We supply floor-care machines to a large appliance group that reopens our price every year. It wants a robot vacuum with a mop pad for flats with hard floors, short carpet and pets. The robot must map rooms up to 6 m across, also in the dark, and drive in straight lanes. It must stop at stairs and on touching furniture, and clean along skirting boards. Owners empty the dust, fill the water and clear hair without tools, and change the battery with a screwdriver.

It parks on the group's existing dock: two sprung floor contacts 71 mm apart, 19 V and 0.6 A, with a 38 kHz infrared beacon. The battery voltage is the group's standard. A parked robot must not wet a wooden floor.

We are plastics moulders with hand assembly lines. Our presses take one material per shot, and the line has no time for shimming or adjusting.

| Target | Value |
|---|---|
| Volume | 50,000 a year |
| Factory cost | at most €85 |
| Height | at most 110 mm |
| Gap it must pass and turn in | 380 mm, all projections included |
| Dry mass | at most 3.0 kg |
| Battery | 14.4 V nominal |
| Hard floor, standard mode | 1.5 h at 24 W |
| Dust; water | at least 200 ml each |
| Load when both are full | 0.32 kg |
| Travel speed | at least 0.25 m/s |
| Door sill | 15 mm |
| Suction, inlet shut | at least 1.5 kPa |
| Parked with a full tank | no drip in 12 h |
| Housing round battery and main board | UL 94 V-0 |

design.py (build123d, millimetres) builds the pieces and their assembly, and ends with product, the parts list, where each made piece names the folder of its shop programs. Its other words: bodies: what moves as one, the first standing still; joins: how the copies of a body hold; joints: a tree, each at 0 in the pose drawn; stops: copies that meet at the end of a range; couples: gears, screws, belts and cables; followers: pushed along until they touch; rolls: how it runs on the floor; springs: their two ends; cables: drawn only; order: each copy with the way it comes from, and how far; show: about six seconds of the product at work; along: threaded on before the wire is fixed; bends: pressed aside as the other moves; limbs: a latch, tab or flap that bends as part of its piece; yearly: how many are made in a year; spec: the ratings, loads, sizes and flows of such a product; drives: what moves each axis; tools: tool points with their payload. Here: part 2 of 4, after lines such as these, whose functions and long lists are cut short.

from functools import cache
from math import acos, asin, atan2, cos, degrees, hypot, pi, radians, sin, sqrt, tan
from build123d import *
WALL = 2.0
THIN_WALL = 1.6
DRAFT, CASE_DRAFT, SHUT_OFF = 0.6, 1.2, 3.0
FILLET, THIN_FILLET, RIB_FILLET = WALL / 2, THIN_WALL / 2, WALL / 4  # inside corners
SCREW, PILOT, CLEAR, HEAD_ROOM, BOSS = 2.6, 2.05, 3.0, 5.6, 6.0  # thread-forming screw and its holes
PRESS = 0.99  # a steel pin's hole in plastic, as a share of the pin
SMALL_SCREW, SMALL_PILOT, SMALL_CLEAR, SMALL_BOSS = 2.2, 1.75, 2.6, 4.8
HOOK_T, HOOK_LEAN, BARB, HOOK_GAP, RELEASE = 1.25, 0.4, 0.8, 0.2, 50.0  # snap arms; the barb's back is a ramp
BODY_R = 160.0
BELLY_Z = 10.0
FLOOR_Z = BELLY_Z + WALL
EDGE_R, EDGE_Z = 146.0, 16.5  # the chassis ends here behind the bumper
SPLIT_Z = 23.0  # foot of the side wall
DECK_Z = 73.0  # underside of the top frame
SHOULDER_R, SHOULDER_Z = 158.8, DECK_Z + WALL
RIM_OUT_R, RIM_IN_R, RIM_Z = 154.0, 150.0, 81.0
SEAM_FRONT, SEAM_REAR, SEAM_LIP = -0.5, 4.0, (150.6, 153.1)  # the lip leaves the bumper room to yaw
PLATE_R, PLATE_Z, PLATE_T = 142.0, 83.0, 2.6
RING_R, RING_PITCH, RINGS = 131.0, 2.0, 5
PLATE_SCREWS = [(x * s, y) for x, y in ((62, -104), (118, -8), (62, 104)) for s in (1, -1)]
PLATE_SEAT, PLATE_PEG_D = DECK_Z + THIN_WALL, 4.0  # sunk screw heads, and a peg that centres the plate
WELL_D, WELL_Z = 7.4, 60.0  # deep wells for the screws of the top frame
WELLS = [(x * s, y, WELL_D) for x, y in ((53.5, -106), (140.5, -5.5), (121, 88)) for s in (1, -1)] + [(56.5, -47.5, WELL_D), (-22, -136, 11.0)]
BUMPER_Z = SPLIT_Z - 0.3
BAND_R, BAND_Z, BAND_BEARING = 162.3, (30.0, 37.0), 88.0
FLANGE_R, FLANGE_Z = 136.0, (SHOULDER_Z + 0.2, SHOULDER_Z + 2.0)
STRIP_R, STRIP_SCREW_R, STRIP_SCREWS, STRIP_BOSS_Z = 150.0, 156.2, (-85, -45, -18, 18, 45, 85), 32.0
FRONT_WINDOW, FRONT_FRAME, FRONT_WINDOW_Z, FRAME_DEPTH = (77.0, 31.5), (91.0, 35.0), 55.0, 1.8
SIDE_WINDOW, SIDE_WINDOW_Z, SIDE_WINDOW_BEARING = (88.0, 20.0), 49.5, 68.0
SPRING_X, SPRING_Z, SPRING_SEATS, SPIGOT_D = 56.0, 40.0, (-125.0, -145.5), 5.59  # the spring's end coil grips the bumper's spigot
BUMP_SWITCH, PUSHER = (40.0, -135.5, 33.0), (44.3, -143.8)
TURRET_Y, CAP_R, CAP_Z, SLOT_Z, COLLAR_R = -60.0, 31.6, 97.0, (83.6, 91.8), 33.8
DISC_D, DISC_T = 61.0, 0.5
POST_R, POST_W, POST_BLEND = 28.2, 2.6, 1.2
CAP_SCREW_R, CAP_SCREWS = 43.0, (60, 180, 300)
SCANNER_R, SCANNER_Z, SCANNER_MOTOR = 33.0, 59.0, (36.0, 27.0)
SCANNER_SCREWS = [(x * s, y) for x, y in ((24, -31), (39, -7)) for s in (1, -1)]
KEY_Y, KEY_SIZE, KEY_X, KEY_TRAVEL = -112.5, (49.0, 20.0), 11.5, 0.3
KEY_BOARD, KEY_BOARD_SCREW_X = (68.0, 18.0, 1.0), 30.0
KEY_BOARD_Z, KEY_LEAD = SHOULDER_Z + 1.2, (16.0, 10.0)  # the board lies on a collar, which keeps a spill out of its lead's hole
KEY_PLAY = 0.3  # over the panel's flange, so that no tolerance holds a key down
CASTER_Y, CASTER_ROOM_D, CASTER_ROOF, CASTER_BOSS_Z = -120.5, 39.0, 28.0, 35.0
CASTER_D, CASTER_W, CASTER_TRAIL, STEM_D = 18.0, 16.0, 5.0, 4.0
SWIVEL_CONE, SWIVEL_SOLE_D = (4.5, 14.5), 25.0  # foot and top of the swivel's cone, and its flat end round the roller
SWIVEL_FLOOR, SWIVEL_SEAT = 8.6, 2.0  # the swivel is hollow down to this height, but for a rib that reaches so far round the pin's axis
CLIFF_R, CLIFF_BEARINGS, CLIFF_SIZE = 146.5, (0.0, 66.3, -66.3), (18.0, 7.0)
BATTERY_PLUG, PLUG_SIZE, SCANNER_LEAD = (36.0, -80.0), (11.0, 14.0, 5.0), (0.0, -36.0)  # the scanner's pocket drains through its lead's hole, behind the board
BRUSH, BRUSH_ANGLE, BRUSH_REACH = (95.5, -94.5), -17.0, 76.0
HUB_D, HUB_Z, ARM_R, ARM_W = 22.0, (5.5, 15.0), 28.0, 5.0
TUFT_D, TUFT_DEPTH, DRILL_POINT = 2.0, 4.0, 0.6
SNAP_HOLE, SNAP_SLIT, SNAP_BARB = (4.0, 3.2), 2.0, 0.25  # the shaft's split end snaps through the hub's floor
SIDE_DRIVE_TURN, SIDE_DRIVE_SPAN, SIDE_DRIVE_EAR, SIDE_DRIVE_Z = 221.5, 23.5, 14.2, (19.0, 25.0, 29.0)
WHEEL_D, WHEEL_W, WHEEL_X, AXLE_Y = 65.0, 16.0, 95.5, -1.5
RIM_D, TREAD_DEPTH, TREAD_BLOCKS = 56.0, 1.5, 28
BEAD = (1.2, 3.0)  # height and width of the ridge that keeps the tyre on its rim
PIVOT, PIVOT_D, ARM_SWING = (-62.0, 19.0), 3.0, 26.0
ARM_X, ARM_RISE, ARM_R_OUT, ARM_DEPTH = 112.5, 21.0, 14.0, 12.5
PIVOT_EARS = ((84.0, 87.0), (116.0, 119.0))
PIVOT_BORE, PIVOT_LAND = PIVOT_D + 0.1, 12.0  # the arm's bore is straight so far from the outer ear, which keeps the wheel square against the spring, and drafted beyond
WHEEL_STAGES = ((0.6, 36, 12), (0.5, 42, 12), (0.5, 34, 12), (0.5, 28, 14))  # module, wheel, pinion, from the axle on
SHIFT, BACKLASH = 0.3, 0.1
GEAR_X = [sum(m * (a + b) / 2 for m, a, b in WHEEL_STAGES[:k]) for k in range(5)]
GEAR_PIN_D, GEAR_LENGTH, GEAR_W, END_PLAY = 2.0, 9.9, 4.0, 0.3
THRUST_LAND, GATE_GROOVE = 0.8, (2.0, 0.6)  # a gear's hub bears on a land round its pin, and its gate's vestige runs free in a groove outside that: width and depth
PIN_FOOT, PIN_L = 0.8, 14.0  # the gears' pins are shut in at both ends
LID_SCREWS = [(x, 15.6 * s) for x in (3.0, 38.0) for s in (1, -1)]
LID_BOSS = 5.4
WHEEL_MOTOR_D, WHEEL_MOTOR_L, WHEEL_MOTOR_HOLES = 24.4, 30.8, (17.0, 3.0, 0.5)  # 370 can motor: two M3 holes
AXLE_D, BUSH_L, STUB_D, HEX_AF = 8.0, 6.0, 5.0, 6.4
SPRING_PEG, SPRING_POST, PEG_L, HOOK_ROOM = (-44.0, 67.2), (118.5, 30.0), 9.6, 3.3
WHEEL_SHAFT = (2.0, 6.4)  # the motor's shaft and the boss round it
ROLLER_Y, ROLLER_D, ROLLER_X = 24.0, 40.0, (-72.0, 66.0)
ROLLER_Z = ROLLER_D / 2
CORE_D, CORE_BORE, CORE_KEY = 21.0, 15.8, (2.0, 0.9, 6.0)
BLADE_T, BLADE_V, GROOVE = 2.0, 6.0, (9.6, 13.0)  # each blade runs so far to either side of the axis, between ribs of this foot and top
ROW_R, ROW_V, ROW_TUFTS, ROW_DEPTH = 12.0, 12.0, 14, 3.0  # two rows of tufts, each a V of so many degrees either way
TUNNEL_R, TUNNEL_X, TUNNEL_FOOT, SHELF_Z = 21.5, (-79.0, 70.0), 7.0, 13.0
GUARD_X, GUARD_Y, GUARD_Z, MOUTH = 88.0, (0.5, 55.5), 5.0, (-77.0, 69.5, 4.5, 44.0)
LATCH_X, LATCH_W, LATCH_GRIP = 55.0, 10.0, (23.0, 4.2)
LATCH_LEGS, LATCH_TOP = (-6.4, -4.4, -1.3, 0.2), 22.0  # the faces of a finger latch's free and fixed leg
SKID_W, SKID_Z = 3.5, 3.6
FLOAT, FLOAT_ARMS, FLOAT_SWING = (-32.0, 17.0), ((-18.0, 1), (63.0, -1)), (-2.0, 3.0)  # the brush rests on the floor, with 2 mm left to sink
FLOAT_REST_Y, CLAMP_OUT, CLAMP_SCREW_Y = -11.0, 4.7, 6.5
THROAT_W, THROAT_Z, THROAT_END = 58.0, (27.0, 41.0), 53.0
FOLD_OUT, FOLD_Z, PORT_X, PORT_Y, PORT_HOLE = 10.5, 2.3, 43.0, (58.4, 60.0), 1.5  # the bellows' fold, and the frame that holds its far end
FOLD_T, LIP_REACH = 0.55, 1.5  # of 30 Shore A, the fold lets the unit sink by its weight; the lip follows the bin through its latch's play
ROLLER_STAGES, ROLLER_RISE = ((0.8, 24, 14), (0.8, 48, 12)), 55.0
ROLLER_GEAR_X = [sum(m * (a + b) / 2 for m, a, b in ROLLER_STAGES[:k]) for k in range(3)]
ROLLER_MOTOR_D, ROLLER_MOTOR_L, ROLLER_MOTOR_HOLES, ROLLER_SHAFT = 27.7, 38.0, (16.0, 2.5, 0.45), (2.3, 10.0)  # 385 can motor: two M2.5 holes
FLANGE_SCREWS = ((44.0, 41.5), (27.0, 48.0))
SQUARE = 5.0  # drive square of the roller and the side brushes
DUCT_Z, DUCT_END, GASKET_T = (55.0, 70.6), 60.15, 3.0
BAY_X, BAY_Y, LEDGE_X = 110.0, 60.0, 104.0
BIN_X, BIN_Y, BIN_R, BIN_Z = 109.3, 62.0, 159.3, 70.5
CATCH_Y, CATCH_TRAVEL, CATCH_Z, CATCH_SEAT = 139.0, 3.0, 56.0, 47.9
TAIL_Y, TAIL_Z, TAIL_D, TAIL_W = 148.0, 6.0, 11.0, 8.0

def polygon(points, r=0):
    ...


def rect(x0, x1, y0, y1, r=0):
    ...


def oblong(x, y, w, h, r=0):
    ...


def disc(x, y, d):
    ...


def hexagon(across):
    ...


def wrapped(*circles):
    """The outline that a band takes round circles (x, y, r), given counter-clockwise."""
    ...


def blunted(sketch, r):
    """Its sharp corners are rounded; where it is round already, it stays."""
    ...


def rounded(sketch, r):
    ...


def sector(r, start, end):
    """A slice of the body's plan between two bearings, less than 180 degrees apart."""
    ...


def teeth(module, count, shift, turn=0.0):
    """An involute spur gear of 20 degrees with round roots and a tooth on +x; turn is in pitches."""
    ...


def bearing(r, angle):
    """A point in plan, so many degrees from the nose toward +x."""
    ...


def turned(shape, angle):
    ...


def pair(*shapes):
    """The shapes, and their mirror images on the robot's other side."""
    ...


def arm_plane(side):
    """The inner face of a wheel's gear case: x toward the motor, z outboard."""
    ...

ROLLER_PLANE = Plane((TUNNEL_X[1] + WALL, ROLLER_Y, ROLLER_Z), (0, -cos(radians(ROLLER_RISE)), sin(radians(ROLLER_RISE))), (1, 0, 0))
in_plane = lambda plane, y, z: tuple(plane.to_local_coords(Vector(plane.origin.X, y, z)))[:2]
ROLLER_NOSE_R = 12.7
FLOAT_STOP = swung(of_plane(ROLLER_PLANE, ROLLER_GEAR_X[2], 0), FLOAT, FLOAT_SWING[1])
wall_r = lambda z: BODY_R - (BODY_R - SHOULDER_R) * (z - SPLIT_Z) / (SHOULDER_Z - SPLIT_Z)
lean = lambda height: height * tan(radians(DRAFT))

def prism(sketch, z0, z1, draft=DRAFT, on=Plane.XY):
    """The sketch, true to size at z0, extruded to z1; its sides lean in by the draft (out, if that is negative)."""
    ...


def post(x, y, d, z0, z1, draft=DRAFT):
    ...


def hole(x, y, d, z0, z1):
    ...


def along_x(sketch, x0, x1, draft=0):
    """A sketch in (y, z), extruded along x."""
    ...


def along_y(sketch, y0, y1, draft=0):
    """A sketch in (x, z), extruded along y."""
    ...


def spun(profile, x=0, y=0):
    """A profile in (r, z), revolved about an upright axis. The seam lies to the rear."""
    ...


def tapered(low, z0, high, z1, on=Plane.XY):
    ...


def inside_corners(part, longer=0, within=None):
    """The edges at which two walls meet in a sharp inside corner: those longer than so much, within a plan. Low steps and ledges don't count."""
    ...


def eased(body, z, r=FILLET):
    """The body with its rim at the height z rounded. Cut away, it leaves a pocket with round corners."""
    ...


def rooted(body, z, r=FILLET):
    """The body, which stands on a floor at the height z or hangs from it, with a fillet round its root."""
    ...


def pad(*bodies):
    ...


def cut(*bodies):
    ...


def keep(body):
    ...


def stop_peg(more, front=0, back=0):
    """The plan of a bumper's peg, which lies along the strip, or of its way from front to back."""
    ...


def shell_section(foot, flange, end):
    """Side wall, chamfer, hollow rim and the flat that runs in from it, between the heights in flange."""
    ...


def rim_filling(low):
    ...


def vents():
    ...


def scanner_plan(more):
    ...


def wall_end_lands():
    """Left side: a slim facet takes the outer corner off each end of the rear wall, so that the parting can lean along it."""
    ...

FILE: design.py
def make_top_frame():
    at_turret = Location((0, TURRET_Y, 0))
    pocket = lambda more: blunted(scanner_plan(0.8 + more) + [wrapped((x, y, 4.6 + more), (x / 2, y / 2, 9 + more)) for x, y in SCANNER_SCREWS], WALL + FILLET - more).moved(at_turret)
    cap_screws = [(bearing(CAP_SCREW_R, a)[0], TURRET_Y + bearing(CAP_SCREW_R, a)[1]) for a in CAP_SCREWS]
    with BuildPart() as frame:
        # rear wall and rim, cut back at the seam and round the bin
        pad(spun(shell_section([(BODY_R, SPLIT_Z)], (DECK_Z, SHOULDER_Z), 0)))
        pad(rim_filling(DECK_Z) & prism(rect(-170, 170, 0, SEAM_REAR + 2.8), DECK_Z, RIM_Z, 0),
            *(rim_filling(DECK_Z) & post(x, y, BOSS + 1, DECK_Z, RIM_Z, -DRAFT) for x, y, d in WELLS if y > BAY_Y))
        front = rect(-180, 180, -180, SEAM_REAR) - disc(0, 0, 2 * EDGE_R)
        cut(prism(front, DECK_Z, RIM_Z + 1, -DRAFT), prism(front, DECK_Z, SPLIT_Z - 1, -DRAFT), prism(rect(-BAY_X, BAY_X, BAY_Y, 180), DECK_Z, SPLIT_Z - 1, -DRAFT))
        # a lip behind each seam, which the bumper slides over
        lip = rounded(rect(*SEAM_LIP, SEAM_FRONT - WALL, SEAM_REAR + 2.5) + rect(SEAM_LIP[0], 170, SEAM_REAR + 0.1, SEAM_REAR + 2.5), THIN_FILLET)
        pad(*pair(prism(lip, DECK_Z, SPLIT_Z) & wall_layer(1, 20)))
        fillet(inside_corners(frame.part, 40), THIN_FILLET)
        cut(*pair(*wall_end_lands()))
        # scanner pocket, bosses and ribs
        pad(prism(pocket(WALL), DECK_Z + 1, SCANNER_Z - WALL),
            *(post(x, y, BOSS + 0.4, DECK_Z + 1, WELL_Z + WALL) for x, y, d in WELLS), *(post(x, y, 8.4, DECK_Z + 1, PLATE_SEAT + THIN_WALL) for x, y in PLATE_SCREWS),
            *(post(x, y, SMALL_BOSS, DECK_Z + 1, DECK_Z - 4.5) for x, y in cap_screws + [(s * KEY_BOARD_SCREW_X, KEY_Y) for s in (1, -1)]),
            *(post(x, y + TURRET_Y, SMALL_BOSS, SCANNER_Z - 1, SCANNER_Z - 5) for x, y in SCANNER_SCREWS),
            prism(oblong(TUNNEL_X[1] + 8, FLOAT_STOP[0], 2, 12), DECK_Z + 1, FLOAT_STOP[1] + ROLLER_NOSE_R),
            *(prism(rect(-w, w, y - 0.6, y + 0.6), SHOULDER_Z - 1, PLATE_Z - PLATE_T - 0.2) for w, y in ((125, 20), (100, 55), (90, 90))), post(0, 0, PLATE_PEG_D, SHOULDER_Z - 1, RIM_Z),
            prism(oblong(0, KEY_Y, KEY_LEAD[0] + 2.4, KEY_LEAD[1] + 2.4, 3.2), SHOULDER_Z - 1, KEY_BOARD_Z), *pair(post(KEY_BOARD_SCREW_X, KEY_Y, SMALL_BOSS, SHOULDER_Z - 1, KEY_BOARD_Z)))
        cut(eased(prism(pocket(0), SHOULDER_Z + 1, SCANNER_Z), SCANNER_Z, RIB_FILLET))
        fillet(inside_corners(frame.part, within=disc(0, 0, 2 * PLATE_R)), THIN_FILLET)
        cut(*(hole(x, y, PILOT, WELL_Z, DECK_Z + 0.4) for x, y, d in WELLS), *(b for x, y in PLATE_SCREWS for b in (hole(x, y, SMALL_CLEAR, DECK_Z, RIM_Z), hole(x, y, 5, DECK_Z - 1, PLATE_SEAT))),
            *(hole(x, y, SMALL_PILOT, DECK_Z - 6, KEY_BOARD_Z + 1) for x, y in cap_screws + [(s * KEY_BOARD_SCREW_X, KEY_Y) for s in (1, -1)]),
            *(hole(x, y + TURRET_Y, SMALL_PILOT, SCANNER_Z - 6, SCANNER_Z + 1) for x, y in SCANNER_SCREWS),
            prism(oblong(*SCANNER_LEAD, 14, 8, 2), SCANNER_Z - 3, SCANNER_Z + 0.5, 0), prism(oblong(0, KEY_Y, *KEY_LEAD, 2), DECK_Z, KEY_BOARD_Z + 1, -DRAFT),
            prism(rect(-9, 9, CATCH_Y - 4.5, CATCH_Y + 0.2), DECK_Z - 1, SHOULDER_Z + 1, 0), *vents())
    return frame.part


def key_plan(more):
    return oblong(0, KEY_Y, KEY_SIZE[0] + 2 * more, KEY_SIZE[1] + 2 * more, 8 + more)


def make_top_plate():
    under, drop = PLATE_Z - PLATE_T, 0.2
    rings = [p for k in range(RINGS) for r, z in [(RING_R + k * RING_PITCH, PLATE_Z - k * drop)] for p in ((r, z), (r + 0.4, z - drop - 0.25), (r + 0.9, z - drop))]
    with BuildPart() as plate:
        pad(spun([(0, PLATE_Z), *rings, (PLATE_R - 0.6, PLATE_Z - RINGS * drop), (PLATE_R - 0.05, under + 1), (PLATE_R, under - 0.6), (FLANGE_R + 2.8, under - 0.5),
                  (FLANGE_R + 2.7, FLANGE_Z[1] + 0.3), (FLANGE_R + 1.5, FLANGE_Z[1] + 0.3), (FLANGE_R + 1.4, under - 0.3), (RING_R - 1, under), (0, under)]))
        pad(*(post(x, y, SMALL_BOSS, under + 0.5, PLATE_SEAT + THIN_WALL) for x, y in PLATE_SCREWS))
        cut(hole(0, 0, PLATE_PEG_D + 0.4, under - 1, RIM_Z + 0.2), hole(0, TURRET_Y, 2 * COLLAR_R + 0.5, under - 1, PLATE_Z + 1), prism(key_plan(0.3), under - 1, PLATE_Z + 1, 0), *(hole(x, y, SMALL_PILOT, DECK_Z, PLATE_Z - 1.3) for x, y in PLATE_SCREWS))
    return plate.part


def make_key_panel():
    under = PLATE_Z - PLATE_T - KEY_PLAY
    with BuildPart() as panel:
        pad(prism(key_plan(0), under, PLATE_Z), prism(key_plan(1.6), under, under - 1.1))
        cut(prism(key_plan(-1.6), under - 2, PLATE_Z - THIN_WALL))
        pad(*pair(post(KEY_X, KEY_Y, 2.6, PLATE_Z - 1, KEY_BOARD_Z + KEY_BOARD[2] + 2.5)))
    return panel.part


def cap_slots():
    """The four openings between the posts, through which the scanner looks."""
    ring = spun([(POST_R - 2, SLOT_Z[0] + 0.1), (COLLAR_R + 3, SLOT_Z[0] - 0.1), (COLLAR_R + 3, SLOT_Z[1] + 0.1), (POST_R - 2, SLOT_Z[1] - 0.1)])
    gap = POST_W / sqrt(2)
    with BuildPart() as slot:
        pad(ring)
        keep(prism(polygon([(0, -gap), (-60, -60 - gap), (60, -60 - gap)]), SLOT_Z[0] - 1, SLOT_Z[1] + 1, 0))
        fillet([e for e in slot.edges() if 9 < e.length < 15], POST_BLEND)
    return [turned(slot.part.solid(), a) for a in (0, 90, 180, 270)]


def make_turret_cap():
    foot = SHOULDER_Z + WALL
    with BuildPart() as cap:
        pad(spun([(0, CAP_Z - DISC_T), (DISC_D / 2 + 0.15, CAP_Z - DISC_T), (DISC_D / 2 + 0.2, CAP_Z), (CAP_R - 0.5, CAP_Z), (CAP_R - 0.15, CAP_Z - 0.4), (CAP_R, SLOT_Z[0] - 0.2), (COLLAR_R - 0.1, SLOT_Z[0] - 0.4),
                  (COLLAR_R, foot), (COLLAR_R + 3.5, foot), (COLLAR_R + 3.5, SHOULDER_Z), (COLLAR_R - 2, SHOULDER_Z), (COLLAR_R - 2.1, SLOT_Z[0] - 2.4), (POST_R + 0.8, SLOT_Z[0] - 2.2),
                  (POST_R + 0.6, CAP_Z - DISC_T - WALL), (0, CAP_Z - DISC_T - WALL)]))
        pad(*(turned(prism(rect(-4, 4, -CAP_SCREW_R - 4, -COLLAR_R - 1, 2.5), SHOULDER_Z, foot, 0), a) for a in CAP_SCREWS))
        cut(*cap_slots(), *(hole(*bearing(CAP_SCREW_R, a), SMALL_CLEAR, DECK_Z, foot + 1) for a in CAP_SCREWS))
    return cap.part


def make_cap_disc():
    with BuildPart() as plate:
        extrude(disc(0, 0, DISC_D), DISC_T)
    return plate.part

# ---- Bumper
def wall_layer(outer, inner):
    """The side wall between two depths under its outer face."""
    return spun([(wall_r(z) - depth, z) for depth, z in ((outer, SPLIT_Z), (outer, SHOULDER_Z), (inner, SHOULDER_Z), (inner, SPLIT_Z))])


def pane(size, z, more=0, r=4.5):
    return oblong(0, z, size[0] + 2 * more, size[1] + 2 * more, r + more)


def front_opening():
    """The front window's hole and the bevelled frame round it."""
    flare = tapered(pane(FRONT_WINDOW, FRONT_WINDOW_Z, 0.15), 149.5, pane((FRONT_FRAME[0] + 30, FRONT_FRAME[1] + 2.5), FRONT_WINDOW_Z, r=6), 163, Plane.XZ)
    frame = flare & along_y(pane(FRONT_FRAME, FRONT_WINDOW_Z, r=6), -165, -145, DRAFT) & wall_layer(-10, FRAME_DEPTH)
    return frame, along_y(pane(FRONT_WINDOW, FRONT_WINDOW_Z, 0.1), -140, -170)


def side_opening():
    """The left window's hole. Its rear end runs along x, the way of the slide."""
    rear = bearing(wall_r(SIDE_WINDOW_Z) - WALL, SIDE_WINDOW_BEARING + degrees(asin((SIDE_WINDOW[0] / 2 + 0.2) / (wall_r(SIDE_WINDOW_Z) - WALL))))[1]
    front = turned(along_y(pane((SIDE_WINDOW[0] - 20, SIDE_WINDOW[1]), SIDE_WINDOW_Z, 0.1).moved(Location((-10, 0))), -140, -170), SIDE_WINDOW_BEARING)
    return front + along_x(pane((50, SIDE_WINDOW[1]), SIDE_WINDOW_Z, 0.1).moved(Location((rear - 25, 0))), 135, 170)


def undercut_lanes():
    """Left side: the x range of what stands out from the bumper's inside, and the z of the screw bosses' tops. The first boss and the spring's seat share a lane."""
    first, *others = (bearing(STRIP_SCREW_R, a)[0] for a in STRIP_SCREWS if a > 0)
    return [(first - 2.5, SPRING_X + 4.2, STRIP_BOSS_Z), *((x - 2.5, x + 2.5, STRIP_BOSS_Z) for x in others)]


def make_bumper():
    front = rect(-180, 180, -180, SEAM_FRONT)
    behind = wall_layer(1, 30)
    with BuildPart() as bumper:
        pad(spun(shell_section([(wall_r(BAND_Z[0]) - 0.1, BUMPER_Z), (wall_r(BAND_Z[0]), BAND_Z[0])], FLANGE_Z, FLANGE_R)))
        pad(spun([(BODY_R - 1, BAND_Z[0]), (BAND_R, BAND_Z[0]), (BAND_R - 0.1, BAND_Z[1] - 0.4), (BAND_R - 0.5, BAND_Z[1]), (BODY_R - 1, BAND_Z[1])]) & prism(sector(170, -BAND_BEARING, BAND_BEARING), BAND_Z[0], BAND_Z[1] + 1),
            rim_filling(FLANGE_Z[0]) & prism(rect(-170, 170, SEAM_FRONT - WALL, 5), DECK_Z, RIM_Z, 0))
        # backing of the front frame, screw bosses, spring seats and switch pushers
        pad(spun([(wall_r(z) - depth, z) for depth, z in ((1, BAND_Z[1] - 2), (1, SHOULDER_Z), (WALL + FRAME_DEPTH, SHOULDER_Z + 3), (WALL + FRAME_DEPTH, BAND_Z[1] - 2))]) & prism(rect(-47.5, 47.5, -170, 0), RIM_Z, BAND_Z[0]),
            *(post(*bearing(STRIP_SCREW_R, a), 4.5, STRIP_BOSS_Z, BUMPER_Z) for a in STRIP_SCREWS),
            *pair(along_y(disc(SPRING_X, SPRING_Z, 7.6), SPRING_SEATS[1], -155, -DRAFT) & behind, along_y(disc(SPRING_X, SPRING_Z, SPIGOT_D), SPRING_SEATS[1], SPRING_SEATS[1] + 1.5),
                  along_y(disc(SPRING_X, SPRING_Z, SPIGOT_D), SPRING_SEATS[1] + 1.5, SPRING_SEATS[1] + 3, 20),
                  prism(rect(PUSHER[0] - 0.6, PUSHER[0] + 0.6, -151, PUSHER[1]), BUMP_SWITCH[2], RIM_Z - 1.5, -DRAFT) & spun([(0, 0), (157, 0), (157, SHOULDER_Z), (153, RIM_Z - 1.5), (150.6, RIM_Z - 1.5), (150, FLANGE_Z[1] - 1), (0, FLANGE_Z[1] - 1)]),
                  *(rim_filling(FLANGE_Z[0]) & prism(rect(a, b, -170, 0), DECK_Z, RIM_Z, 0) for a, b, z in undercut_lanes())))
        keep(prism(front, FLANGE_Z[0], BUMPER_Z - 1) + prism(front, FLANGE_Z[0], RIM_Z + 1))
        cut(*front_opening(), *pair(side_opening()), *(hole(*bearing(STRIP_SCREW_R, a), SMALL_PILOT, BUMPER_Z - 1, STRIP_BOSS_Z - 1.5) for a in STRIP_SCREWS))
    return bumper.part


def window(size, z, depth):
    """A curved pane, depth under the bumper's face, with a flange that lies behind the wall."""
    with BuildPart() as glass:
        pad(along_y(pane(size, z), -140, -170) & wall_layer(depth + 0.1, depth + WALL + 0.5), along_y(pane(size, z, 1.8), -140, -170) & wall_layer(depth + WALL, depth + WALL + 1.1))
    return glass.part


def make_front_window():
    return window(FRONT_WINDOW, FRONT_WINDOW_Z, FRAME_DEPTH)


def make_side_window():
    return window(SIDE_WINDOW, SIDE_WINDOW_Z, 0)


def make_bumper_strip():
    seat = BUMPER_Z - 1.6
    reliefs = [turned(oblong(0, -CLIFF_R, CLIFF_SIZE[0] + 10, 2 * 8.8, 2.5), a) for a in CLIFF_BEARINGS]
    reliefs += pair(disc(0, 0, 2 * STRIP_R + 5.6) & polygon([(0, 0), bearing(142, 22), bearing(167, 33), bearing(165, 51.5), bearing(141.5, 59.5)]))
    with BuildPart() as strip:
        pad(spun([(STRIP_R, BUMPER_Z), (STRIP_R + 0.1, EDGE_Z + 1.2), (153, 18), (158.6, 19.6), (BODY_R - 0.35, BUMPER_Z - 1), (BODY_R - 0.3, BUMPER_Z)]))
        keep(prism(rect(-180, 180, -180, SEAM_FRONT - lean(FLANGE_Z[0] - BUMPER_Z)), BUMPER_Z, BELLY_Z))
        cut(*(spun([(STRIP_R + 1.4, BUMPER_Z + 1), (STRIP_R + 1.5, 19.8), (157.6, 21.3), (157.7, BUMPER_Z + 1)]) & prism(sector(170, a, b), BUMPER_Z + 1, BELLY_Z) for s in (1, -1) for a, b in (sorted((s * 6.5, s * 16)), sorted((s * 73, s * 83)))))
        cut(*(prism(r, BUMPER_Z, BELLY_Z, -DRAFT) for r in reliefs))
        pad(*pair(prism(stop_peg(0), BUMPER_Z, BUMPER_Z + 3), prism(stop_peg(0.3), BUMPER_Z, BUMPER_Z - 3)))
        cut(*(b for a in STRIP_SCREWS for b in (post(*bearing(STRIP_SCREW_R, a), 4.5, seat, BELLY_Z, -DRAFT), hole(*bearing(STRIP_SCREW_R, a), SMALL_CLEAR - 0.1, BELLY_Z, SPLIT_Z))))
    return strip.part


# ---- Caster and tail roller
def make_caster_swivel():
    """Its underside is a skew cone, which leads a sill's edge down from the belly to well below the roller's pin."""
    top, roof, r, (sole, waist) = CASTER_ROOF - 1.2, CASTER_D + 1 + THIN_WALL, CASTER_ROOM_D / 2 - 1.3, SWIVEL_CONE
    room = lambda more: oblong(0, CASTER_TRAIL, CASTER_W + 1.2 + 2 * more, CASTER_D + 1.6 + 2 * more, 4 + more)
    plan = lambda z, less: disc(0, 0, 2 * (r - less - lean(top - z)))
    cone = lambda less: tapered(disc(0, CASTER_TRAIL, SWIVEL_SOLE_D - 2 * less), sole + less, plan(waist + less / 2, less), waist + less / 2)
    cup = lambda less: cone(less).fuse(prism(plan(top, less), top, waist + less / 2))
    horseshoe = blunted(plan(roof, THIN_WALL + 0.2) - room(THIN_WALL) - rect(-CASTER_W / 2, CASTER_W / 2, CASTER_TRAIL, r), THIN_FILLET)
    seat = prism(oblong(0, CASTER_TRAIL, 2 * r, 2 * SWIVEL_SEAT), CASTER_D / 2 + SWIVEL_SEAT, sole, -DRAFT)
    with BuildPart() as swivel:
        pad(cup(0))
        cut(prism(plan(top, THIN_WALL), top, roof), (prism(horseshoe, roof, SWIVEL_FLOOR) & cup(THIN_WALL)) - seat)
        pad(rooted(post(0, 0, 7.6, roof, top), roof, THIN_FILLET))
        cut(eased(prism(room(0), sole - 0.01, CASTER_D + 1), CASTER_D + 1, THIN_FILLET), hole(0, 0, STEM_D - 0.08, CASTER_D + 2, top + 1), along_x(disc(CASTER_TRAIL, CASTER_D / 2, GEAR_PIN_D * PRESS), -r, r))
    return swivel.part


def make_caster_stem():
    r, clip = STEM_D / 2, CASTER_BOSS_Z + 0.3
    with BuildPart() as stem:
        pad(spun([(0, CASTER_ROOF - 7.2), (r - 0.3, CASTER_ROOF - 7.2), (r, CASTER_ROOF - 6.9), (r, CASTER_ROOF - 1.2), (3.4, CASTER_ROOF - 1.2), (3.4, CASTER_ROOF), (r, CASTER_ROOF),
                  (r, clip), (1.6, clip), (1.6, clip + 0.65), (r, clip + 0.65), (r, clip + 1.9), (r - 0.3, clip + 2.2), (0, clip + 2.2)]))
    return stem.part


def barrel(d, w, crown):
    """A cored roller on a pin; its axis is z."""
    bore, hub, rim = GEAR_PIN_D / 2 + 0.1, 2.3, d / 2 - crown - 1.2
    with BuildPart() as roller:
        with BuildSketch(Plane.XZ):
            with BuildLine():
                ThreePointArc((d / 2 - crown, -w / 2), (d / 2, 0), (d / 2 - crown, w / 2))
                half = [(d / 2 - crown, w / 2), (rim, w / 2), (rim - 0.2, 1), (hub + 0.1, 1), (hub, w / 2), (bore + 0.08, w / 2)]
                Polyline(*half, (bore, 0), *[(r, -z) for r, z in half[::-1]])
            make_face()
        revolve(axis=Axis.Z)
    return roller.part


def make_caster_roller():
    return barrel(CASTER_D, CASTER_W, 1.6)


def make_tail_roller():
    return barrel(TAIL_D, TAIL_W, 0.5)


# ---- Side brushes
ARM_LINE = [(HUB_D / 2, 8.0), (16.5, 7.8), (22.0, 6.5), (ARM_R, 4.1)]
ARM_END = Plane((ARM_R, 0, ARM_LINE[-1][1]), (0, 1, 0), (ARM_R - ARM_LINE[-2][0], 0, ARM_LINE[-1][1] - ARM_LINE[-2][1]))


def tuft_socket(out=1, tight=0):
    return prism(disc(0, 0, TUFT_D + tight), -TUFT_DEPTH, out, 0, ARM_END)


def brush_blank():
    r, (low, top), waist = HUB_D / 2, HUB_Z, ARM_LINE[0][1]
    with BuildPart() as hub:
        with BuildSketch(Plane.XZ) as side:
            with BuildLine():
                Polyline((r - 1, waist), *ARM_LINE[1:])
                offset(amount=1.85, kind=Kind.ARC)
            make_face()
        arm = extrude(side.sketch, ARM_W / 2, both=True, mode=Mode.PRIVATE) - prism(oblong(0, 0, 20, 20), 0, 10, 0, ARM_END)
        pad(spun([(0, low), (r - 1.6, low), (r - 0.4, low + 0.7), (r, waist), (r - 0.2, top), (0, top)]), *(turned(arm, a) for a in (0, 120, 240)))
        cut(prism(disc(0, 0, HUB_D - 4) - disc(0, 0, 9.4), top + 0.01, low + WALL), post(0, 0, HEAD_ROOM + 0.6, low - 1, waist, 3), prism(oblong(0, 0, *SNAP_HOLE), low, top, 0),
            prism(oblong(0, 0, SQUARE + 0.2, SQUARE + 0.2), waist + WALL, top + 1, -DRAFT))
    return hub.part


def make_brush_hub():
    with BuildPart() as hub:
        add(brush_blank())
        cut(*(turned(tuft_socket(), a) for a in (0, 120, 240)))
    return hub.part


def make_bristle_tuft():
    """Nylon bristles, bent on the floor."""
    def across(r, z, w, slope):
        with BuildSketch(Plane((r, 0, z), (0, 1, 0), (cos(radians(slope)), 0, -sin(radians(slope))))) as s:
            Ellipse(w / 2, 0.85)
        return s.sketch
    with BuildPart() as tuft:
        loft([across(ARM_R + 0.3, 4.0, 3.2, 20), across(33, 2.3, 3.4, 16), across(39, 1.2, 3.8, 6), across(45, 0.9, 4.6, 0), across(BRUSH_REACH, 0.9, 10, 0)], ruled=True)
        pad(tuft_socket(0.8, 0.1))
    return tuft.part


def make_side_drive():
    low, ear, top = SIDE_DRIVE_Z
    ears = (-SIDE_DRIVE_EAR, SIDE_DRIVE_SPAN + SIDE_DRIVE_EAR)
    with BuildPart() as drive:
        pad(prism(wrapped((0, 0, 10.4), (SIDE_DRIVE_SPAN, 0, 10.4)), low, top, 0), prism(wrapped(*((x, 0, 3.2) for x in ears)), ear, ear + WALL, 0),
            hole(SIDE_DRIVE_SPAN, 0, 20, top, top + 26), hole(SIDE_DRIVE_SPAN, 0, 6, top, top + 28))
        cut(hole(0, 0, 7.1, low - 1, top - 2), *(hole(x, 0, CLEAR, low, top) for x in ears))
    return drive.part


def make_side_drive_shaft():
    """Two prongs with barbs hold the hub by its floor; a firm pull frees it."""
    floor, (long, wide) = ARM_LINE[0][1], SNAP_HOLE
    seat, neck, barb = floor + WALL, long / 2 - 0.15, long / 2 + SNAP_BARB
    half = [(neck, seat + 1), (neck, floor + 0.1), (barb, floor - 0.05 - SNAP_BARB), (barb, floor - 0.6), (neck - 0.25, floor - 2)]
    with BuildPart() as shaft:
        pad(hole(0, 0, 7, HUB_Z[1] + 0.2, SIDE_DRIVE_Z[2] - 2.1), prism(oblong(0, 0, SQUARE, SQUARE, 0.4), seat, HUB_Z[1] + 1, 0))
        pad(along_y(polygon([*half, *((-x, z) for x, z in half[::-1])]), 0.15 - wide / 2, wide / 2 - 0.15))
        cut(prism(oblong(0, 0, SNAP_SLIT, SQUARE + 1), floor - 3, HUB_Z[1] - 0.5, 0))
    return shaft.part


def make_felt_washer():
    with BuildPart() as washer:
        extrude(disc(0, 0, 15) - disc(0, 0, 7.2), 1)
    return washer.part


# ---- Wheel modules: drawn for the left side, x from the axle to the motor, z outboard
def arm_plan(more=0):
    return wrapped((0, 0, ARM_R_OUT + more), (GEAR_X[4] + 1.5, -8.4, 5 + more), (GEAR_X[4] + 1.5, 8.4, 5 + more))


def lugs(places, toward):
    """Screw bosses that stand outside a gear case's wall."""
    return [wrapped((x, y, LID_BOSS / 2), (*(Vector(x, y) + (Vector(*toward(x)) - Vector(x, y)).normalized() * 4).to_tuple()[:2], LID_BOSS / 2)) for x, y in places]


def lug_holes(places):
    """A pilot hole from the lid's side, and a core from the other."""
    return [b for x, y in places for b in (hole(x, y, SMALL_PILOT, ARM_DEPTH - 5.5, ARM_DEPTH + 1), post(x, y, 2.6, -1, ARM_DEPTH - 7, CASE_DRAFT))]


def motor_holes(x, holes):
    """With a flat seat for each head, through the fillet of the wall."""
    return [b for s in (1, -1) for b in (hole(x, s * holes[0] / 2, holes[1] + 0.3, -1, WALL), post(x, s * holes[0] / 2, holes[1] + 2.8, WALL, WALL + FILLET, -SHUT_OFF))]


def gate_radius(pin):
    return pin / 2 + THRUST_LAND + GATE_GROOVE[0] / 2


def gate_groove(x, pin, z, way):
    """In the face at the height z, round the land of a gear's pin."""
    middle, (width, depth) = 2 * gate_radius(pin), GATE_GROOVE
    return prism(disc(x, 0, middle + width) - disc(x, 0, middle - width), z, z + way * depth, SHUT_OFF)


def make_left_gear_case():
    pivot, peg, motor = in_plane(arm_plane(1), *PIVOT), in_plane(arm_plane(1), *SPRING_PEG), (GEAR_X[4], 0)
    bosses, land = lugs(LID_SCREWS, lambda x: (x, 0)), PIVOT_EARS[1][0] - ARM_X - PIVOT_LAND
    neck = lambda less: wrapped((*pivot, 3.5 - less), *((motor[0] + 0.7 + s * 6.3, 16.0, 2.6 - less) for s in (-1, 1)))
    with BuildPart() as case:
        pad(prism(disc(*motor, WHEEL_MOTOR_D + 1) + wrapped((*motor, 12.6), (*pivot, 4.6)) + wrapped((*motor, 9), (*peg, 3.4)), 0, WALL, 0))
        pad(prism(neck(0), 0, -16))  # a box from the pivot's tube to the case takes the side loads on the wheel
        cut(prism(neck(THIN_WALL) - disc(*pivot, 7.2), 0, -17, -DRAFT))
        pad(prism(arm_plan(), 0, ARM_DEPTH), *(prism(b, 0, ARM_DEPTH, CASE_DRAFT) for b in bosses), prism(wrapped((GEAR_X[4] + 1, 11, 0.9), (pivot[0], pivot[1] - 3, 0.9)), WALL, WALL + 1.3),
            post(*pivot, 7.4, WALL, PIVOT_EARS[1][0] - ARM_X - 0.3), post(*pivot, 7.6, 0, PIVOT_EARS[0][1] - ARM_X + 0.3), post(*peg, SMALL_BOSS, WALL, PEG_L), rooted(post(0, 0, 14.8, 0, -6.7, CASE_DRAFT), 0))
        cut(eased(prism(arm_plan(-1.8), WALL, ARM_DEPTH + 1, -DRAFT), WALL, THIN_FILLET))
        cut(hole(0, 0, 10.93, WALL - BUSH_L, 3), post(0, 0, 9, WALL - BUSH_L, -8, -CASE_DRAFT), hole(*motor, WHEEL_SHAFT[1] + 0.2, -1, 3), hole(*peg, SMALL_PILOT, WALL, PEG_L + 1), *motor_holes(motor[0], WHEEL_MOTOR_HOLES), *(hole(x, 0, GEAR_PIN_D * PRESS, PIN_FOOT, 3) for x in GEAR_X[1:4]),
            gate_groove(GEAR_X[2], GEAR_PIN_D, WALL, -1), *lug_holes(LID_SCREWS), hole(*pivot, PIVOT_BORE, land, 5), post(*pivot, PIVOT_BORE, land, -27, -DRAFT))
        fillet(inside_corners(case.part, within=rect(motor[0] - 7, 100, -50, 50)), THIN_FILLET)
    return case.part


def make_right_gear_case():
    with BuildPart() as case:
        add(mirror(make_left_gear_case(), Plane.XZ, mode=Mode.PRIVATE))
    return case.part


def make_gear_lid():
    top = ARM_DEPTH + WALL
    with BuildPart() as lid:
        pad(prism(arm_plan() + lugs(LID_SCREWS, lambda x: (x, 0)), ARM_DEPTH, top, 0), post(0, 0, 24, top, top + 2.6, 3), *(post(x, 0, 4.6, top, top + 1.3, 10) for x in GEAR_X[1:4]),
            prism(arm_plan(-1.85) - arm_plan(-2.85), ARM_DEPTH, ARM_DEPTH - 0.5, 0))
        cut(prism(disc(0, 0, 20) - disc(0, 0, 11.4), ARM_DEPTH, top + 0.8), hole(0, 0, 7.93, ARM_DEPTH - 1, ARM_DEPTH + 3), *(gate_groove(x, GEAR_PIN_D, ARM_DEPTH, 1) for x in (GEAR_X[1], GEAR_X[3])),
            *(hole(x, 0, GEAR_PIN_D + 0.1, ARM_DEPTH - 1, PIN_FOOT + PIN_L + 0.15) for x in GEAR_X[1:4]), *(hole(x, y, SMALL_CLEAR, ARM_DEPTH - 1, top + 1) for x, y in LID_SCREWS))
    return lid.part


def cluster(driven, driving, pin):
    """A wheel of one stage, with the pinion of the next on top of it. The hub's face is wide enough for the gate."""
    web_d, hub_d = driven[0] * (driven[1] - 3.1) - 3, 2 * gate_radius(pin) + 1.6
    with BuildPart() as gear:
        extrude(teeth(driven[0], driven[1], -SHIFT).moved(Location((0, 0, 0.4))), GEAR_W, dir=(0, 0, 1))
        extrude(teeth(driving[0], driving[2], SHIFT, 0.5).moved(Location((0, 0, 0.4 + GEAR_W))), GEAR_LENGTH - GEAR_W - 0.4, dir=(0, 0, 1))
        cut(post(0, 0, web_d, 0.4, GEAR_W - 1.4))
        pad(post(0, 0, hub_d, 0, GEAR_W - 1, -DRAFT))
        cut(hole(0, 0, pin + 0.12, -1, GEAR_LENGTH + 1))
    return gear.part


def make_first_gear():
    return cluster(WHEEL_STAGES[3], WHEEL_STAGES[2], GEAR_PIN_D)


def make_second_gear():
    return cluster(WHEEL_STAGES[2], WHEEL_STAGES[1], GEAR_PIN_D)


def make_third_gear():
    return cluster(WHEEL_STAGES[1], WHEEL_STAGES[0], GEAR_PIN_D)


WHEEL_FACE = WHEEL_X - ARM_X
HEX_Z = (WHEEL_FACE + 4.6, WHEEL_FACE + 10)
GEAR_FOOT = WALL + END_PLAY


def make_axle_gear():
    with BuildPart() as gear:
        extrude(teeth(*WHEEL_STAGES[0][:2], -SHIFT).moved(Location((0, 0, GEAR_FOOT))), GEAR_W + 1, dir=(0, 0, 1))
        cut(prism(disc(0, 0, 16.6) - disc(0, 0, 8), GEAR_FOOT + GEAR_W + 1, GEAR_FOOT + 2.2))
        pad(post(0, 0, AXLE_D - 0.08, GEAR_FOOT, HEX_Z[1]), prism(hexagon(HEX_AF), HEX_Z[1], HEX_Z[0], CASE_DRAFT), post(0, 0, 6.2, GEAR_FOOT + 4, ARM_DEPTH - END_PLAY), hole(0, 0, STUB_D - 0.12, 8, ARM_DEPTH + 2.6))
        cut(hole(0, 0, PILOT, HEX_Z[0] - 1, -3), post(0, 0, 2.2, -3, ARM_DEPTH + 3, -DRAFT))
    return gear.part


def pinion(stage, bore):
    with BuildPart() as gear:
        extrude(teeth(stage[0], stage[2], SHIFT, 0.5), GEAR_W + 0.2, dir=(0, 0, 1))
        cut(hole(0, 0, bore, -1, 6), post(0, 0, bore + 0.6, 0, 0.3, 45))
    return gear.part


def rim_keys(more):
    return [turned(oblong(RIM_D / 2, 0, 1.8 + more, 2 + more), a) for a in range(0, 360, 60)]


def make_wheel():
    face, mid, end = WHEEL_FACE, WHEEL_FACE + WHEEL_W / 2, WHEEL_FACE + WHEEL_W
    with BuildPart() as wheel:
        pad(*(b for s in (1, -1) for b in (prism(disc(0, 0, RIM_D) + rim_keys(0), mid, mid + s * WHEEL_W / 2), post(0, 0, RIM_D + 2 * BEAD[0], mid, mid + s * BEAD[1] / 2, 10))))
        cut(post(0, 0, RIM_D - 2 * WALL, end + 0.01, face + WALL))
        pad(post(0, 0, 11.6, face + 1, HEX_Z[1]), prism(disc(0, 0, 40) - disc(0, 0, 37), face + 1, end - 2), *(turned(prism(rect(5, 19, -0.6, 0.6), face + 1, face + 7), a) for a in range(30, 390, 60)))
        fillet(inside_corners(wheel.part, 3.5, disc(0, 0, RIM_D - 1)), FILLET)
        cut(post(0, 0, HEAD_ROOM + 0.6, face - 1, face + 2.6, 3), hole(0, 0, CLEAR, face, end), prism(hexagon(HEX_AF + 0.06 - 2 * (HEX_Z[1] - HEX_Z[0]) * tan(radians(CASE_DRAFT))), HEX_Z[0], end, -CASE_DRAFT),
            prism(disc(0, 0, 28) - disc(0, 0, 26.6), face - 1, face + 0.3, 0))
    return wheel.part


def make_tyre():
    mid, base = WHEEL_FACE + WHEEL_W / 2, WHEEL_D - 2 * TREAD_DEPTH
    block = disc(0, 0, WHEEL_D) & rect(base / 2 - 1, WHEEL_D, -1.7, 1.7)
    with BuildPart() as tyre:
        pad(prism(disc(0, 0, base), mid - WHEEL_W / 2, mid + WHEEL_W / 2, 0))
        pad(*(turned(prism(block, mid, mid + s * WHEEL_W / 2, 0), 360 * (k + (s + 1) / 4) / TREAD_BLOCKS) for k in range(TREAD_BLOCKS) for s in (1, -1)))
        cut(prism(disc(0, 0, RIM_D - 1.4) + rim_keys(0), mid - WHEEL_W, mid + WHEEL_W, 0), hole(0, 0, RIM_D + 2 * BEAD[0], mid - BEAD[1] / 2, mid + BEAD[1] / 2))  # it is stretched onto the rim
    return tyre.part


def can_motor(d, length, holes, shaft, boss):
    """The face lies on z = 0, the can behind it."""
    with BuildPart() as motor:
        pad(spun([(0, -length - 1), (3.2, -length - 1), (3.2, -length), (d / 2 - 0.6, -length), (d / 2, 0.6 - length), (d / 2, -0.6), (d / 2 - 0.6, 0), (boss / 2, 0), (boss / 2, 1.8), (0, 1.8)]))
        cut(hole(0, 0, shaft + 0.06, -length - 2, 3), *(hole(0, s * holes[0] / 2, holes[1], -4, 1) for s in (1, -1)), *(prism(oblong(s * d / 2, 0, 1.6, 7), 5 - length, 8 - length, 0) for s in (1, -1)))
    return motor.part


def make_wheel_motor():
    with BuildPart() as motor:
        add(can_motor(WHEEL_MOTOR_D, WHEEL_MOTOR_L, WHEEL_MOTOR_HOLES, *WHEEL_SHAFT))
        pad(prism(disc(0, 0, WHEEL_MOTOR_D - 1) - disc(0, 0, 5), -WHEEL_MOTOR_L - 1.4, -WHEEL_MOTOR_L - 0.4, 0), prism(oblong(0, -9, 9, 3.4), -WHEEL_MOTOR_L - 4, -WHEEL_MOTOR_L, 0))  # encoder board and its socket
    return motor.part


def knurl(d, start, length, height=0.03):
    """Twelve straight ridges on a pin or shaft."""
    with BuildPart() as ridges:
        with BuildSketch(Plane.XY.offset(start)):
            with PolarLocations(d / 2 + height - 0.15, 12):
                RegularPolygon(0.15, 3)
        extrude(amount=length)
    return ridges.part


def make_wheel_motor_shaft():
    tail = -WHEEL_MOTOR_L - 3.8
    with BuildPart() as shaft:
        pad(hole(0, 0, WHEEL_SHAFT[0], tail, ARM_DEPTH - 0.5), hole(0, 0, 14, tail, tail + 2), knurl(WHEEL_SHAFT[0], 8.4, 3, 0.02))  # with the encoder's magnet
    return shaft.part


def make_roller_motor_shaft():
    with BuildPart() as shaft:
        pad(hole(0, 0, ROLLER_SHAFT[0], -ROLLER_MOTOR_L - 1.5, ARM_DEPTH - 0.5))  # its tail is backed up while the pinion is pressed on
    return shaft.part


# ---- Roller unit
def arch(r, foot, waist):
    """The tunnel's section in (y, z)."""
    side = [(r - lean(abs(z - waist)), z) for z in dict.fromkeys((foot, waist, ROLLER_Z + 0.5))]
    with BuildSketch() as s:
        with BuildLine():
            Polyline(*[(ROLLER_Y - w, z) for w, z in side[::-1]], *[(ROLLER_Y + w, z) for w, z in side])
            ThreePointArc((ROLLER_Y + side[-1][0], side[-1][1]), (ROLLER_Y, ROLLER_Z + r), (ROLLER_Y - side[-1][0], side[-1][1]))
        make_face()
    return s.sketch


def throat(more):
    return oblong(0, sum(THROAT_Z) / 2, THROAT_W + 2 * more, THROAT_Z[1] - THROAT_Z[0] + 2 * more, 3 + more)


def throat_bore():
    return along_y(throat(0), THROAT_END + 1, ROLLER_Y + 5, DRAFT)


def tunnel():
    return along_x(arch(TUNNEL_R + WALL, TUNNEL_FOOT, SHELF_Z), TUNNEL_X[0] - WALL, TUNNEL_X[1] + WALL)


def end_cuts():
    """Through the end walls: the notch for the bearing cap; the notch for the gear case's spigot, and its screw holes."""
    low, high = TUNNEL_X
    spigot = disc(ROLLER_Y, ROLLER_Z, 22.8) + rect(ROLLER_Y - 11.4, ROLLER_Y + 11.4, 0, ROLLER_Z)
    return [along_x(rect(ROLLER_Y - 7.15, ROLLER_Y + 7.15, 0, ROLLER_Z + 7.1), low - 3, low + 1)], [along_x(spigot, high - 1, high + 3), *(along_x(disc(y, z, CLEAR), high - 1, high + 3) for y, z in FLANGE_SCREWS)]


def make_roller_housing():
    low, high = TUNNEL_X
    out = TUNNEL_R + WALL
    with BuildPart() as housing:
        pad(tunnel(), along_y(throat(THIN_WALL), THROAT_END, ROLLER_Y + 3, -DRAFT) & prism(oblong(0, 30, 100, 60), ROLLER_Z, THROAT_Z[1] + 2.2, 0),
            prism(rect(high - 0.4, high + 4, 21, ROLLER_Y + out - 0.3), ROLLER_Z + 2, 52.5) & prism(rect(0, high + WALL, 0, 60), 0, 60, 0))
        eye = lambda more: rect(LATCH_X - LATCH_W / 2 - 0.5 - more, LATCH_X + LATCH_W / 2 + 0.5 + more, LATCH_LEGS[0] - 0.1 - HOOK_GAP - more, ROLLER_Y - out + more / 2)
        pad(*pair(prism(oblong(LATCH_X, ROLLER_Y + out, LATCH_W + 2, 3), SHELF_Z, SHELF_Z + WALL), prism(eye(2.4) - eye(0), SHELF_Z, SHELF_Z + WALL)),
            *(prism(rect(x - 1.5, x + 1.5, FLOAT[0] - 3.8, ROLLER_Y - TUNNEL_R - 0.5, 0.6), SHELF_Z, FLOAT[1] + 3.8) for x, s in FLOAT_ARMS))
        cut(along_x(arch(TUNNEL_R + 0.1, TUNNEL_FOOT - 1, TUNNEL_FOOT - 1), low - 1, high + 1) & prism(rect(low, high, -10, 60), TUNNEL_FOOT - 2, 50), throat_bore())
        fillet(inside_corners(housing.part, 9), FILLET)
        cut(*sum(end_cuts(), []), *(along_x(disc(*FLOAT, PIVOT_D * PRESS), x - 2, x + 2) for x, s in FLOAT_ARMS))
    return housing.part


def on_ramp(out, catch):
    return (out, catch + (out - HOOK_GAP) * tan(radians(90 - RELEASE)))


def hook(x, y, angle, width, foot, catch):
    """A tapered snap arm whose face stands at (x, y); at angle 0 its barb points to +y, over an edge at the height catch."""
    top = catch + 3
    arm = along_x(polygon([(-HOOK_LEAN - HOOK_T, foot), (-HOOK_LEAN, foot), on_ramp(0, catch), on_ramp(BARB, catch), (BARB - 0.02, catch + 1), (-0.1, top), (-1, top), (-1.04, catch)]), -width, width)
    return (arm & prism(oblong(0, 0, width, 12), foot, top + 1)).moved(Location((x, y, 0), angle))


def hook_window(x, y, angle, width, foot, catch):
    """The way of the steel that forms a hook's barb."""
    way = along_x(polygon([(-HOOK_LEAN - 0.22, foot - 4), (-HOOK_LEAN, foot), on_ramp(0, catch), on_ramp(BARB + 0.3, catch), (BARB + 1.1, foot - 4)]), -width, width)
    return (way & prism(oblong(0, 0, width + 0.2, 12), catch + 1, foot - 5, -SHUT_OFF)).moved(Location((x, y, 0), angle))


GUARD_CATCH = SHELF_Z + WALL + 0.05
GUARD_HOOKS = [(s * LATCH_X, ROLLER_Y + TUNNEL_R + WALL + 1.7, 180, LATCH_W, TUNNEL_FOOT, GUARD_CATCH) for s in (1, -1)]


def latch_lines():
    """A finger latch's section in (y, z): up the free leg to the barb, on over the bow, and back round the gap between the legs."""
    (a, b, c, d), foot, top = LATCH_LEGS, TUNNEL_FOOT, LATCH_TOP
    barb = [(a, foot), (a - 0.1, GUARD_CATCH), (a - 0.1 - BARB, GUARD_CATCH)]
    bow = [(a - 0.09 - BARB, GUARD_CATCH + 0.7), (a - 0.05, GUARD_CATCH + 3.2), (a, top - 1.5), (a + 1.4, top), (d - 1.4, top), (d - 0.15, top - 1.3), (d, foot)]
    return barb, bow, [(c, foot), (c - 0.15, top - 2.2), (c - 0.8, top - 1.6), (b + 0.8, top - 1.6), (b + 0.15, top - 2.2), (b, foot)]


def latch_flanks():
    """A latch narrows toward its bow, so that the steel between its legs shuts off flush with its flanks."""
    low = GUARD_Z - 3
    return prism(oblong(LATCH_X, 0, LATCH_W + 2 * (TUNNEL_FOOT - low) * tan(radians(SHUT_OFF)), 24), low, LATCH_TOP + 1, SHUT_OFF)


def finger_latch():
    """A bow spring with a square barb. About 4 N on its grip draw the barb out of the housing's eye."""
    (a, b, c, d), (width, depth) = LATCH_LEGS, LATCH_GRIP
    spring = along_x(polygon(sum(latch_lines(), [])), LATCH_X - LATCH_W, LATCH_X + LATCH_W) & latch_flanks()
    grip = (oblong(LATCH_X, a + 5, width, 10, 2.8) - oblong(LATCH_X, b + 5, width - 2 * (b - a), 10, 0.8)) & rect(0, 100, a - 1, a + depth)
    return spring, prism(grip + rect(LATCH_X - LATCH_W / 2, LATCH_X + LATCH_W / 2, c, GUARD_Y[0] + 1), TUNNEL_FOOT, GUARD_Z)


def latch_steel():
    """The ways of the steel that forms a latch's barb and the gap between its legs."""
    (barb, bow, gap), low = latch_lines(), GUARD_Z - 2
    sections = [*barb[:2], (barb[2][0] - 0.3, GUARD_CATCH), (barb[2][0] - 1, low), (barb[0][0] + 0.04, low)], [(gap[0][0] + 0.04, low), *gap, (gap[-1][0] - 0.04, low)]
    return pair(*(along_x(polygon(s), LATCH_X - LATCH_W, LATCH_X + LATCH_W) & latch_flanks() for s in sections))

def make_roller_guard():
    plan = rect(-GUARD_X - 1, GUARD_X + 1, *GUARD_Y, 2)
    with BuildPart() as guard:
        pad(prism(plan, TUNNEL_FOOT, GUARD_Z, 12), *pair(*finger_latch()))
        skid = polygon([(MOUTH[2] - 3, GUARD_Z), (MOUTH[2] + 2, SKID_Z), (MOUTH[3] - 1, SKID_Z), (MOUTH[3] + 3, GUARD_Z)])
        pad(*(along_x(skid, x, x + s * SKID_W) for x, s in ((MOUTH[0] - 0.5, -1), (MOUTH[1] + 0.5, 1))))
        pad(prism(plan - rect(0.8 - GUARD_X, GUARD_X - 0.8, -5, GUARD_Y[1] - 1.8), TUNNEL_FOOT, FLOOR_Z - 1), *(hook(*h) for h in GUARD_HOOKS),
            prism(oblong(TUNNEL_X[0] - 5.2, ROLLER_Y, 2, 12), TUNNEL_FOOT, ROLLER_Z), *(prism(oblong(TUNNEL_X[0] - 1.4, ROLLER_Y + s * 4, 6, 1.4), TUNNEL_FOOT, ROLLER_Z - 7.05) for s in (1, -1)))
        cut(prism(rect(*MOUTH, 1), GUARD_Z - 1, TUNNEL_FOOT + 0.01, 0), *(hook_window(*h) for h in GUARD_HOOKS))
    return guard.part


def make_rubber_lip():
    with BuildPart() as lip:
        extrude(rect(MOUTH[0] + 1.5, MOUTH[1] - 1.5, 0, TUNNEL_FOOT, 0.5), 1)
    return lip.part


def make_bellows():
    """One deep fold between a sleeve on the throat and a neck that is buttoned into the port frame; beyond it, a lip for the bin. Its z is the robot's y, from the end of the throat."""
    ring = lambda more, z: (Pos(0, -sum(THROAT_Z) / 2, z) * throat(more)).face().outer_wire()
    near, far, lip = PORT_Y[0] - THROAT_END, PORT_Y[1] - THROAT_END, BIN_Y + LIP_REACH - THROAT_END
    with BuildPart() as bellows:
        pad(Solid.make_loft([ring(*r) for r in ((2.8, -4.5), (2.8, FOLD_Z - 1.9), (FOLD_OUT, FOLD_Z - 0.9), (FOLD_OUT, FOLD_Z + 0.9), (2.8, FOLD_Z + 1.9), (2.8, near - 0.1), (PORT_HOLE, near),
                                                (PORT_HOLE, far), (2.6, far + 0.1), (2.2, far + 0.8), (4.0, lip))], ruled=True))
        cut(Solid.make_loft([ring(*r) for r in ((1.3, -4.5), (1.3, FOLD_Z - 2.1 + FOLD_T), (FOLD_OUT - FOLD_T, FOLD_Z - 0.95 + FOLD_T), (FOLD_OUT - FOLD_T, FOLD_Z + 0.95 - FOLD_T), (0.3, FOLD_Z + 2.2 - FOLD_T),
                                                (0.3, far), (1.4, far + 0.9), (3.3, lip))], ruled=True))
    return bellows.part


def make_port_frame():
    """It stands in two slots of the chassis, and the duct keeps it down. Its z is the robot's -y."""
    with BuildPart() as frame:
        extrude(rect(-PORT_X, PORT_X, SPLIT_Z, DUCT_Z[0] - 0.1, 1.5) - throat(PORT_HOLE), PORT_Y[1] - PORT_Y[0])
    return frame.part


def roller_case_plan(more=0):
    wide = (ROLLER_GEAR_X[1], 0, 22.2 + more)
    return wrapped((0, 0, ROLLER_NOSE_R + more), wide, (ROLLER_GEAR_X[2], 0, ROLLER_NOSE_R + more), wide)


ROLLER_LID_SCREWS = [(x, y * s) for x, y in ((ROLLER_GEAR_X[1], 23.8), (36.0, 17.0)) for s in (1, -1)]
roller_lugs = lambda: lugs(ROLLER_LID_SCREWS, lambda x: (min(x, 30), 0))


def make_roller_gear_case():
    mounts, motor = [in_plane(ROLLER_PLANE, *p) for p in FLANGE_SCREWS], ROLLER_GEAR_X[2]
    with BuildPart() as case:
        pad(prism(wrapped((*mounts[0], 3.4), (8, -14, 7)), 0, WALL, 0))
        pad(prism(roller_case_plan(), 0, ARM_DEPTH), *(prism(b, 0, ARM_DEPTH, CASE_DRAFT) for b in roller_lugs()), post(0, 0, 22.6, 0, -4.2))
        cut(eased(prism(roller_case_plan(-1.8), WALL, ARM_DEPTH + 1, -DRAFT), WALL, THIN_FILLET))
        pad(*(post(x, y, BOSS - 0.4, WALL, 7) for x, y in mounts))
        seat = disc(0, 0, 19.06) - [turned(disc(9.85, 0, 1), a) for a in range(0, 360, 30)]  # twelve ribs are crushed by the 6800 bearing; the socket gear, which lies under the cluster gear's wheel, keeps it in
        cut(prism(seat, -3, WALL, 0), hole(0, 0, 16.5, -5, 0), hole(motor, 0, ROLLER_SHAFT[1] + 0.2, -1, 3), *motor_holes(motor, ROLLER_MOTOR_HOLES), hole(ROLLER_GEAR_X[1], 0, PIVOT_D * PRESS, PIN_FOOT, 3),
            *lug_holes(ROLLER_LID_SCREWS), *(hole(x, y, PILOT, -1, 7) for x, y in mounts))
    return case.part


def make_roller_gear_lid():
    with BuildPart() as lid:
        pad(prism(roller_case_plan() + roller_lugs(), ARM_DEPTH, ARM_DEPTH + WALL, 0), prism(roller_case_plan(-1.85) - roller_case_plan(-2.85), ARM_DEPTH, ARM_DEPTH - 0.5, 0),
            post(ROLLER_GEAR_X[1], 0, 6, ARM_DEPTH + WALL, ARM_DEPTH + WALL + 1.3, 10))
        cut(hole(ROLLER_GEAR_X[1], 0, PIVOT_D + 0.03, 10, PIN_FOOT + PIN_L + 0.15), gate_groove(ROLLER_GEAR_X[1], PIVOT_D, ARM_DEPTH, 1), *(hole(x, y, SMALL_CLEAR, 10, 16) for x, y in ROLLER_LID_SCREWS))
    return lid.part


def make_roller_cluster_gear():
    return cluster(ROLLER_STAGES[1], ROLLER_STAGES[0], PIVOT_D)


def make_socket_gear():
    with BuildPart() as gear:
        extrude(teeth(*ROLLER_STAGES[0][:2], -SHIFT).moved(Location((0, 0, GEAR_FOOT))), GEAR_W + 1, dir=(0, 0, 1))
        pad(hole(0, 0, 10.06, -4.2, WALL), hole(0, 0, 12.4, WALL, GEAR_FOOT))
        cut(prism(oblong(0, 0, SQUARE + 0.15, SQUARE + 0.15), WALL, -5, -DRAFT), post(0, 0, 12.5, GEAR_FOOT + GEAR_W + 1, GEAR_FOOT + 1.8))
    return gear.part


def make_pivot_clamp():
    with BuildPart() as clamp:
        pad(prism(oblong(0, 0, 5.6, 2 * CLAMP_SCREW_Y + 5.6, 2), 0, WALL, 0))
        cut(*(hole(0, s * CLAMP_SCREW_Y, SMALL_CLEAR - 0.2, -1, 3) for s in (1, -1)))
    return clamp.part


# The roller's pieces lie along z, which is the robot's x.
ROLLER_MID, ROLLER_HALF = sum(ROLLER_X) / 2, (ROLLER_X[1] - ROLLER_X[0]) / 2
TUFT_PITCH = 2 * ROLLER_HALF / (ROW_TUFTS + 0.5)
ROLLER_TUFTS = [Location((0, 0, z), 180 * row + ROW_V * (2 * abs(z - ROLLER_MID) / ROLLER_HALF - 1)) * Plane.YZ.offset(ROW_R).location
                for row in (0, 1) for k in range(ROW_TUFTS) for z in [ROLLER_X[0] + TUFT_PITCH * (k + (row + 1) / 2)]]


def chevron(width):
    """A blade's plan in (x, z). Its ends lead, so it sweeps the dirt to the middle."""
    line = [(BLADE_V * (1 - 2 * abs(t)), ROLLER_MID + t * ROLLER_HALF) for t in (-1.05, 0, 1.05)]
    return polygon([(x + width / 2, z) for x, z in line] + [(x - width / 2, z) for x, z in line[::-1]])


def core_keys(more):
    return oblong(0, 0, CORE_KEY[0] + 2 * more, CORE_BORE + 2 * (CORE_KEY[1] + more))


def core_bores():
    """From each end to the middle; the driven end has two keyways."""
    low, high = (post(0, 0, CORE_BORE, end, ROLLER_MID) for end in ROLLER_X)
    return low, high + prism(core_keys(0.05), ROLLER_X[1], ROLLER_X[1] - CORE_KEY[2] - 0.3)


def core_blank():
    with BuildPart() as core:
        pad(prism(disc(0, 0, CORE_D) + (disc(0, 0, 2 * ROW_R) & oblong(0, 0, 30, 9)), *ROLLER_X, 0), *(turned(along_y(chevron(BLADE_T + 2.8), 4, GROOVE[1], DRAFT), a) for a in (0, 180)))
        keep(hole(0, 0, ROLLER_D, *ROLLER_X))
        cut(*core_bores(), *(turned(along_y(chevron(BLADE_T + 0.05), GROOVE[0], GROOVE[1] + 1, -DRAFT), a) for a in (0, 180)))
    return core.part


def make_roller_core():
    with BuildPart() as core:
        add(core_blank())
        drilled = spun([(0, -ROW_DEPTH - DRILL_POINT), (TUFT_D / 2, -ROW_DEPTH), (TUFT_D / 2, 1), (0, 1)])
        cut(*(drilled.moved(place) for place in ROLLER_TUFTS))
    return core.part


def make_roller_blade():
    with BuildPart() as blade:
        pad(along_y(chevron(BLADE_T), GROOVE[0], ROLLER_D / 2 + 1, 2))
        keep(hole(0, 0, ROLLER_D, *ROLLER_X))
    return blade.part
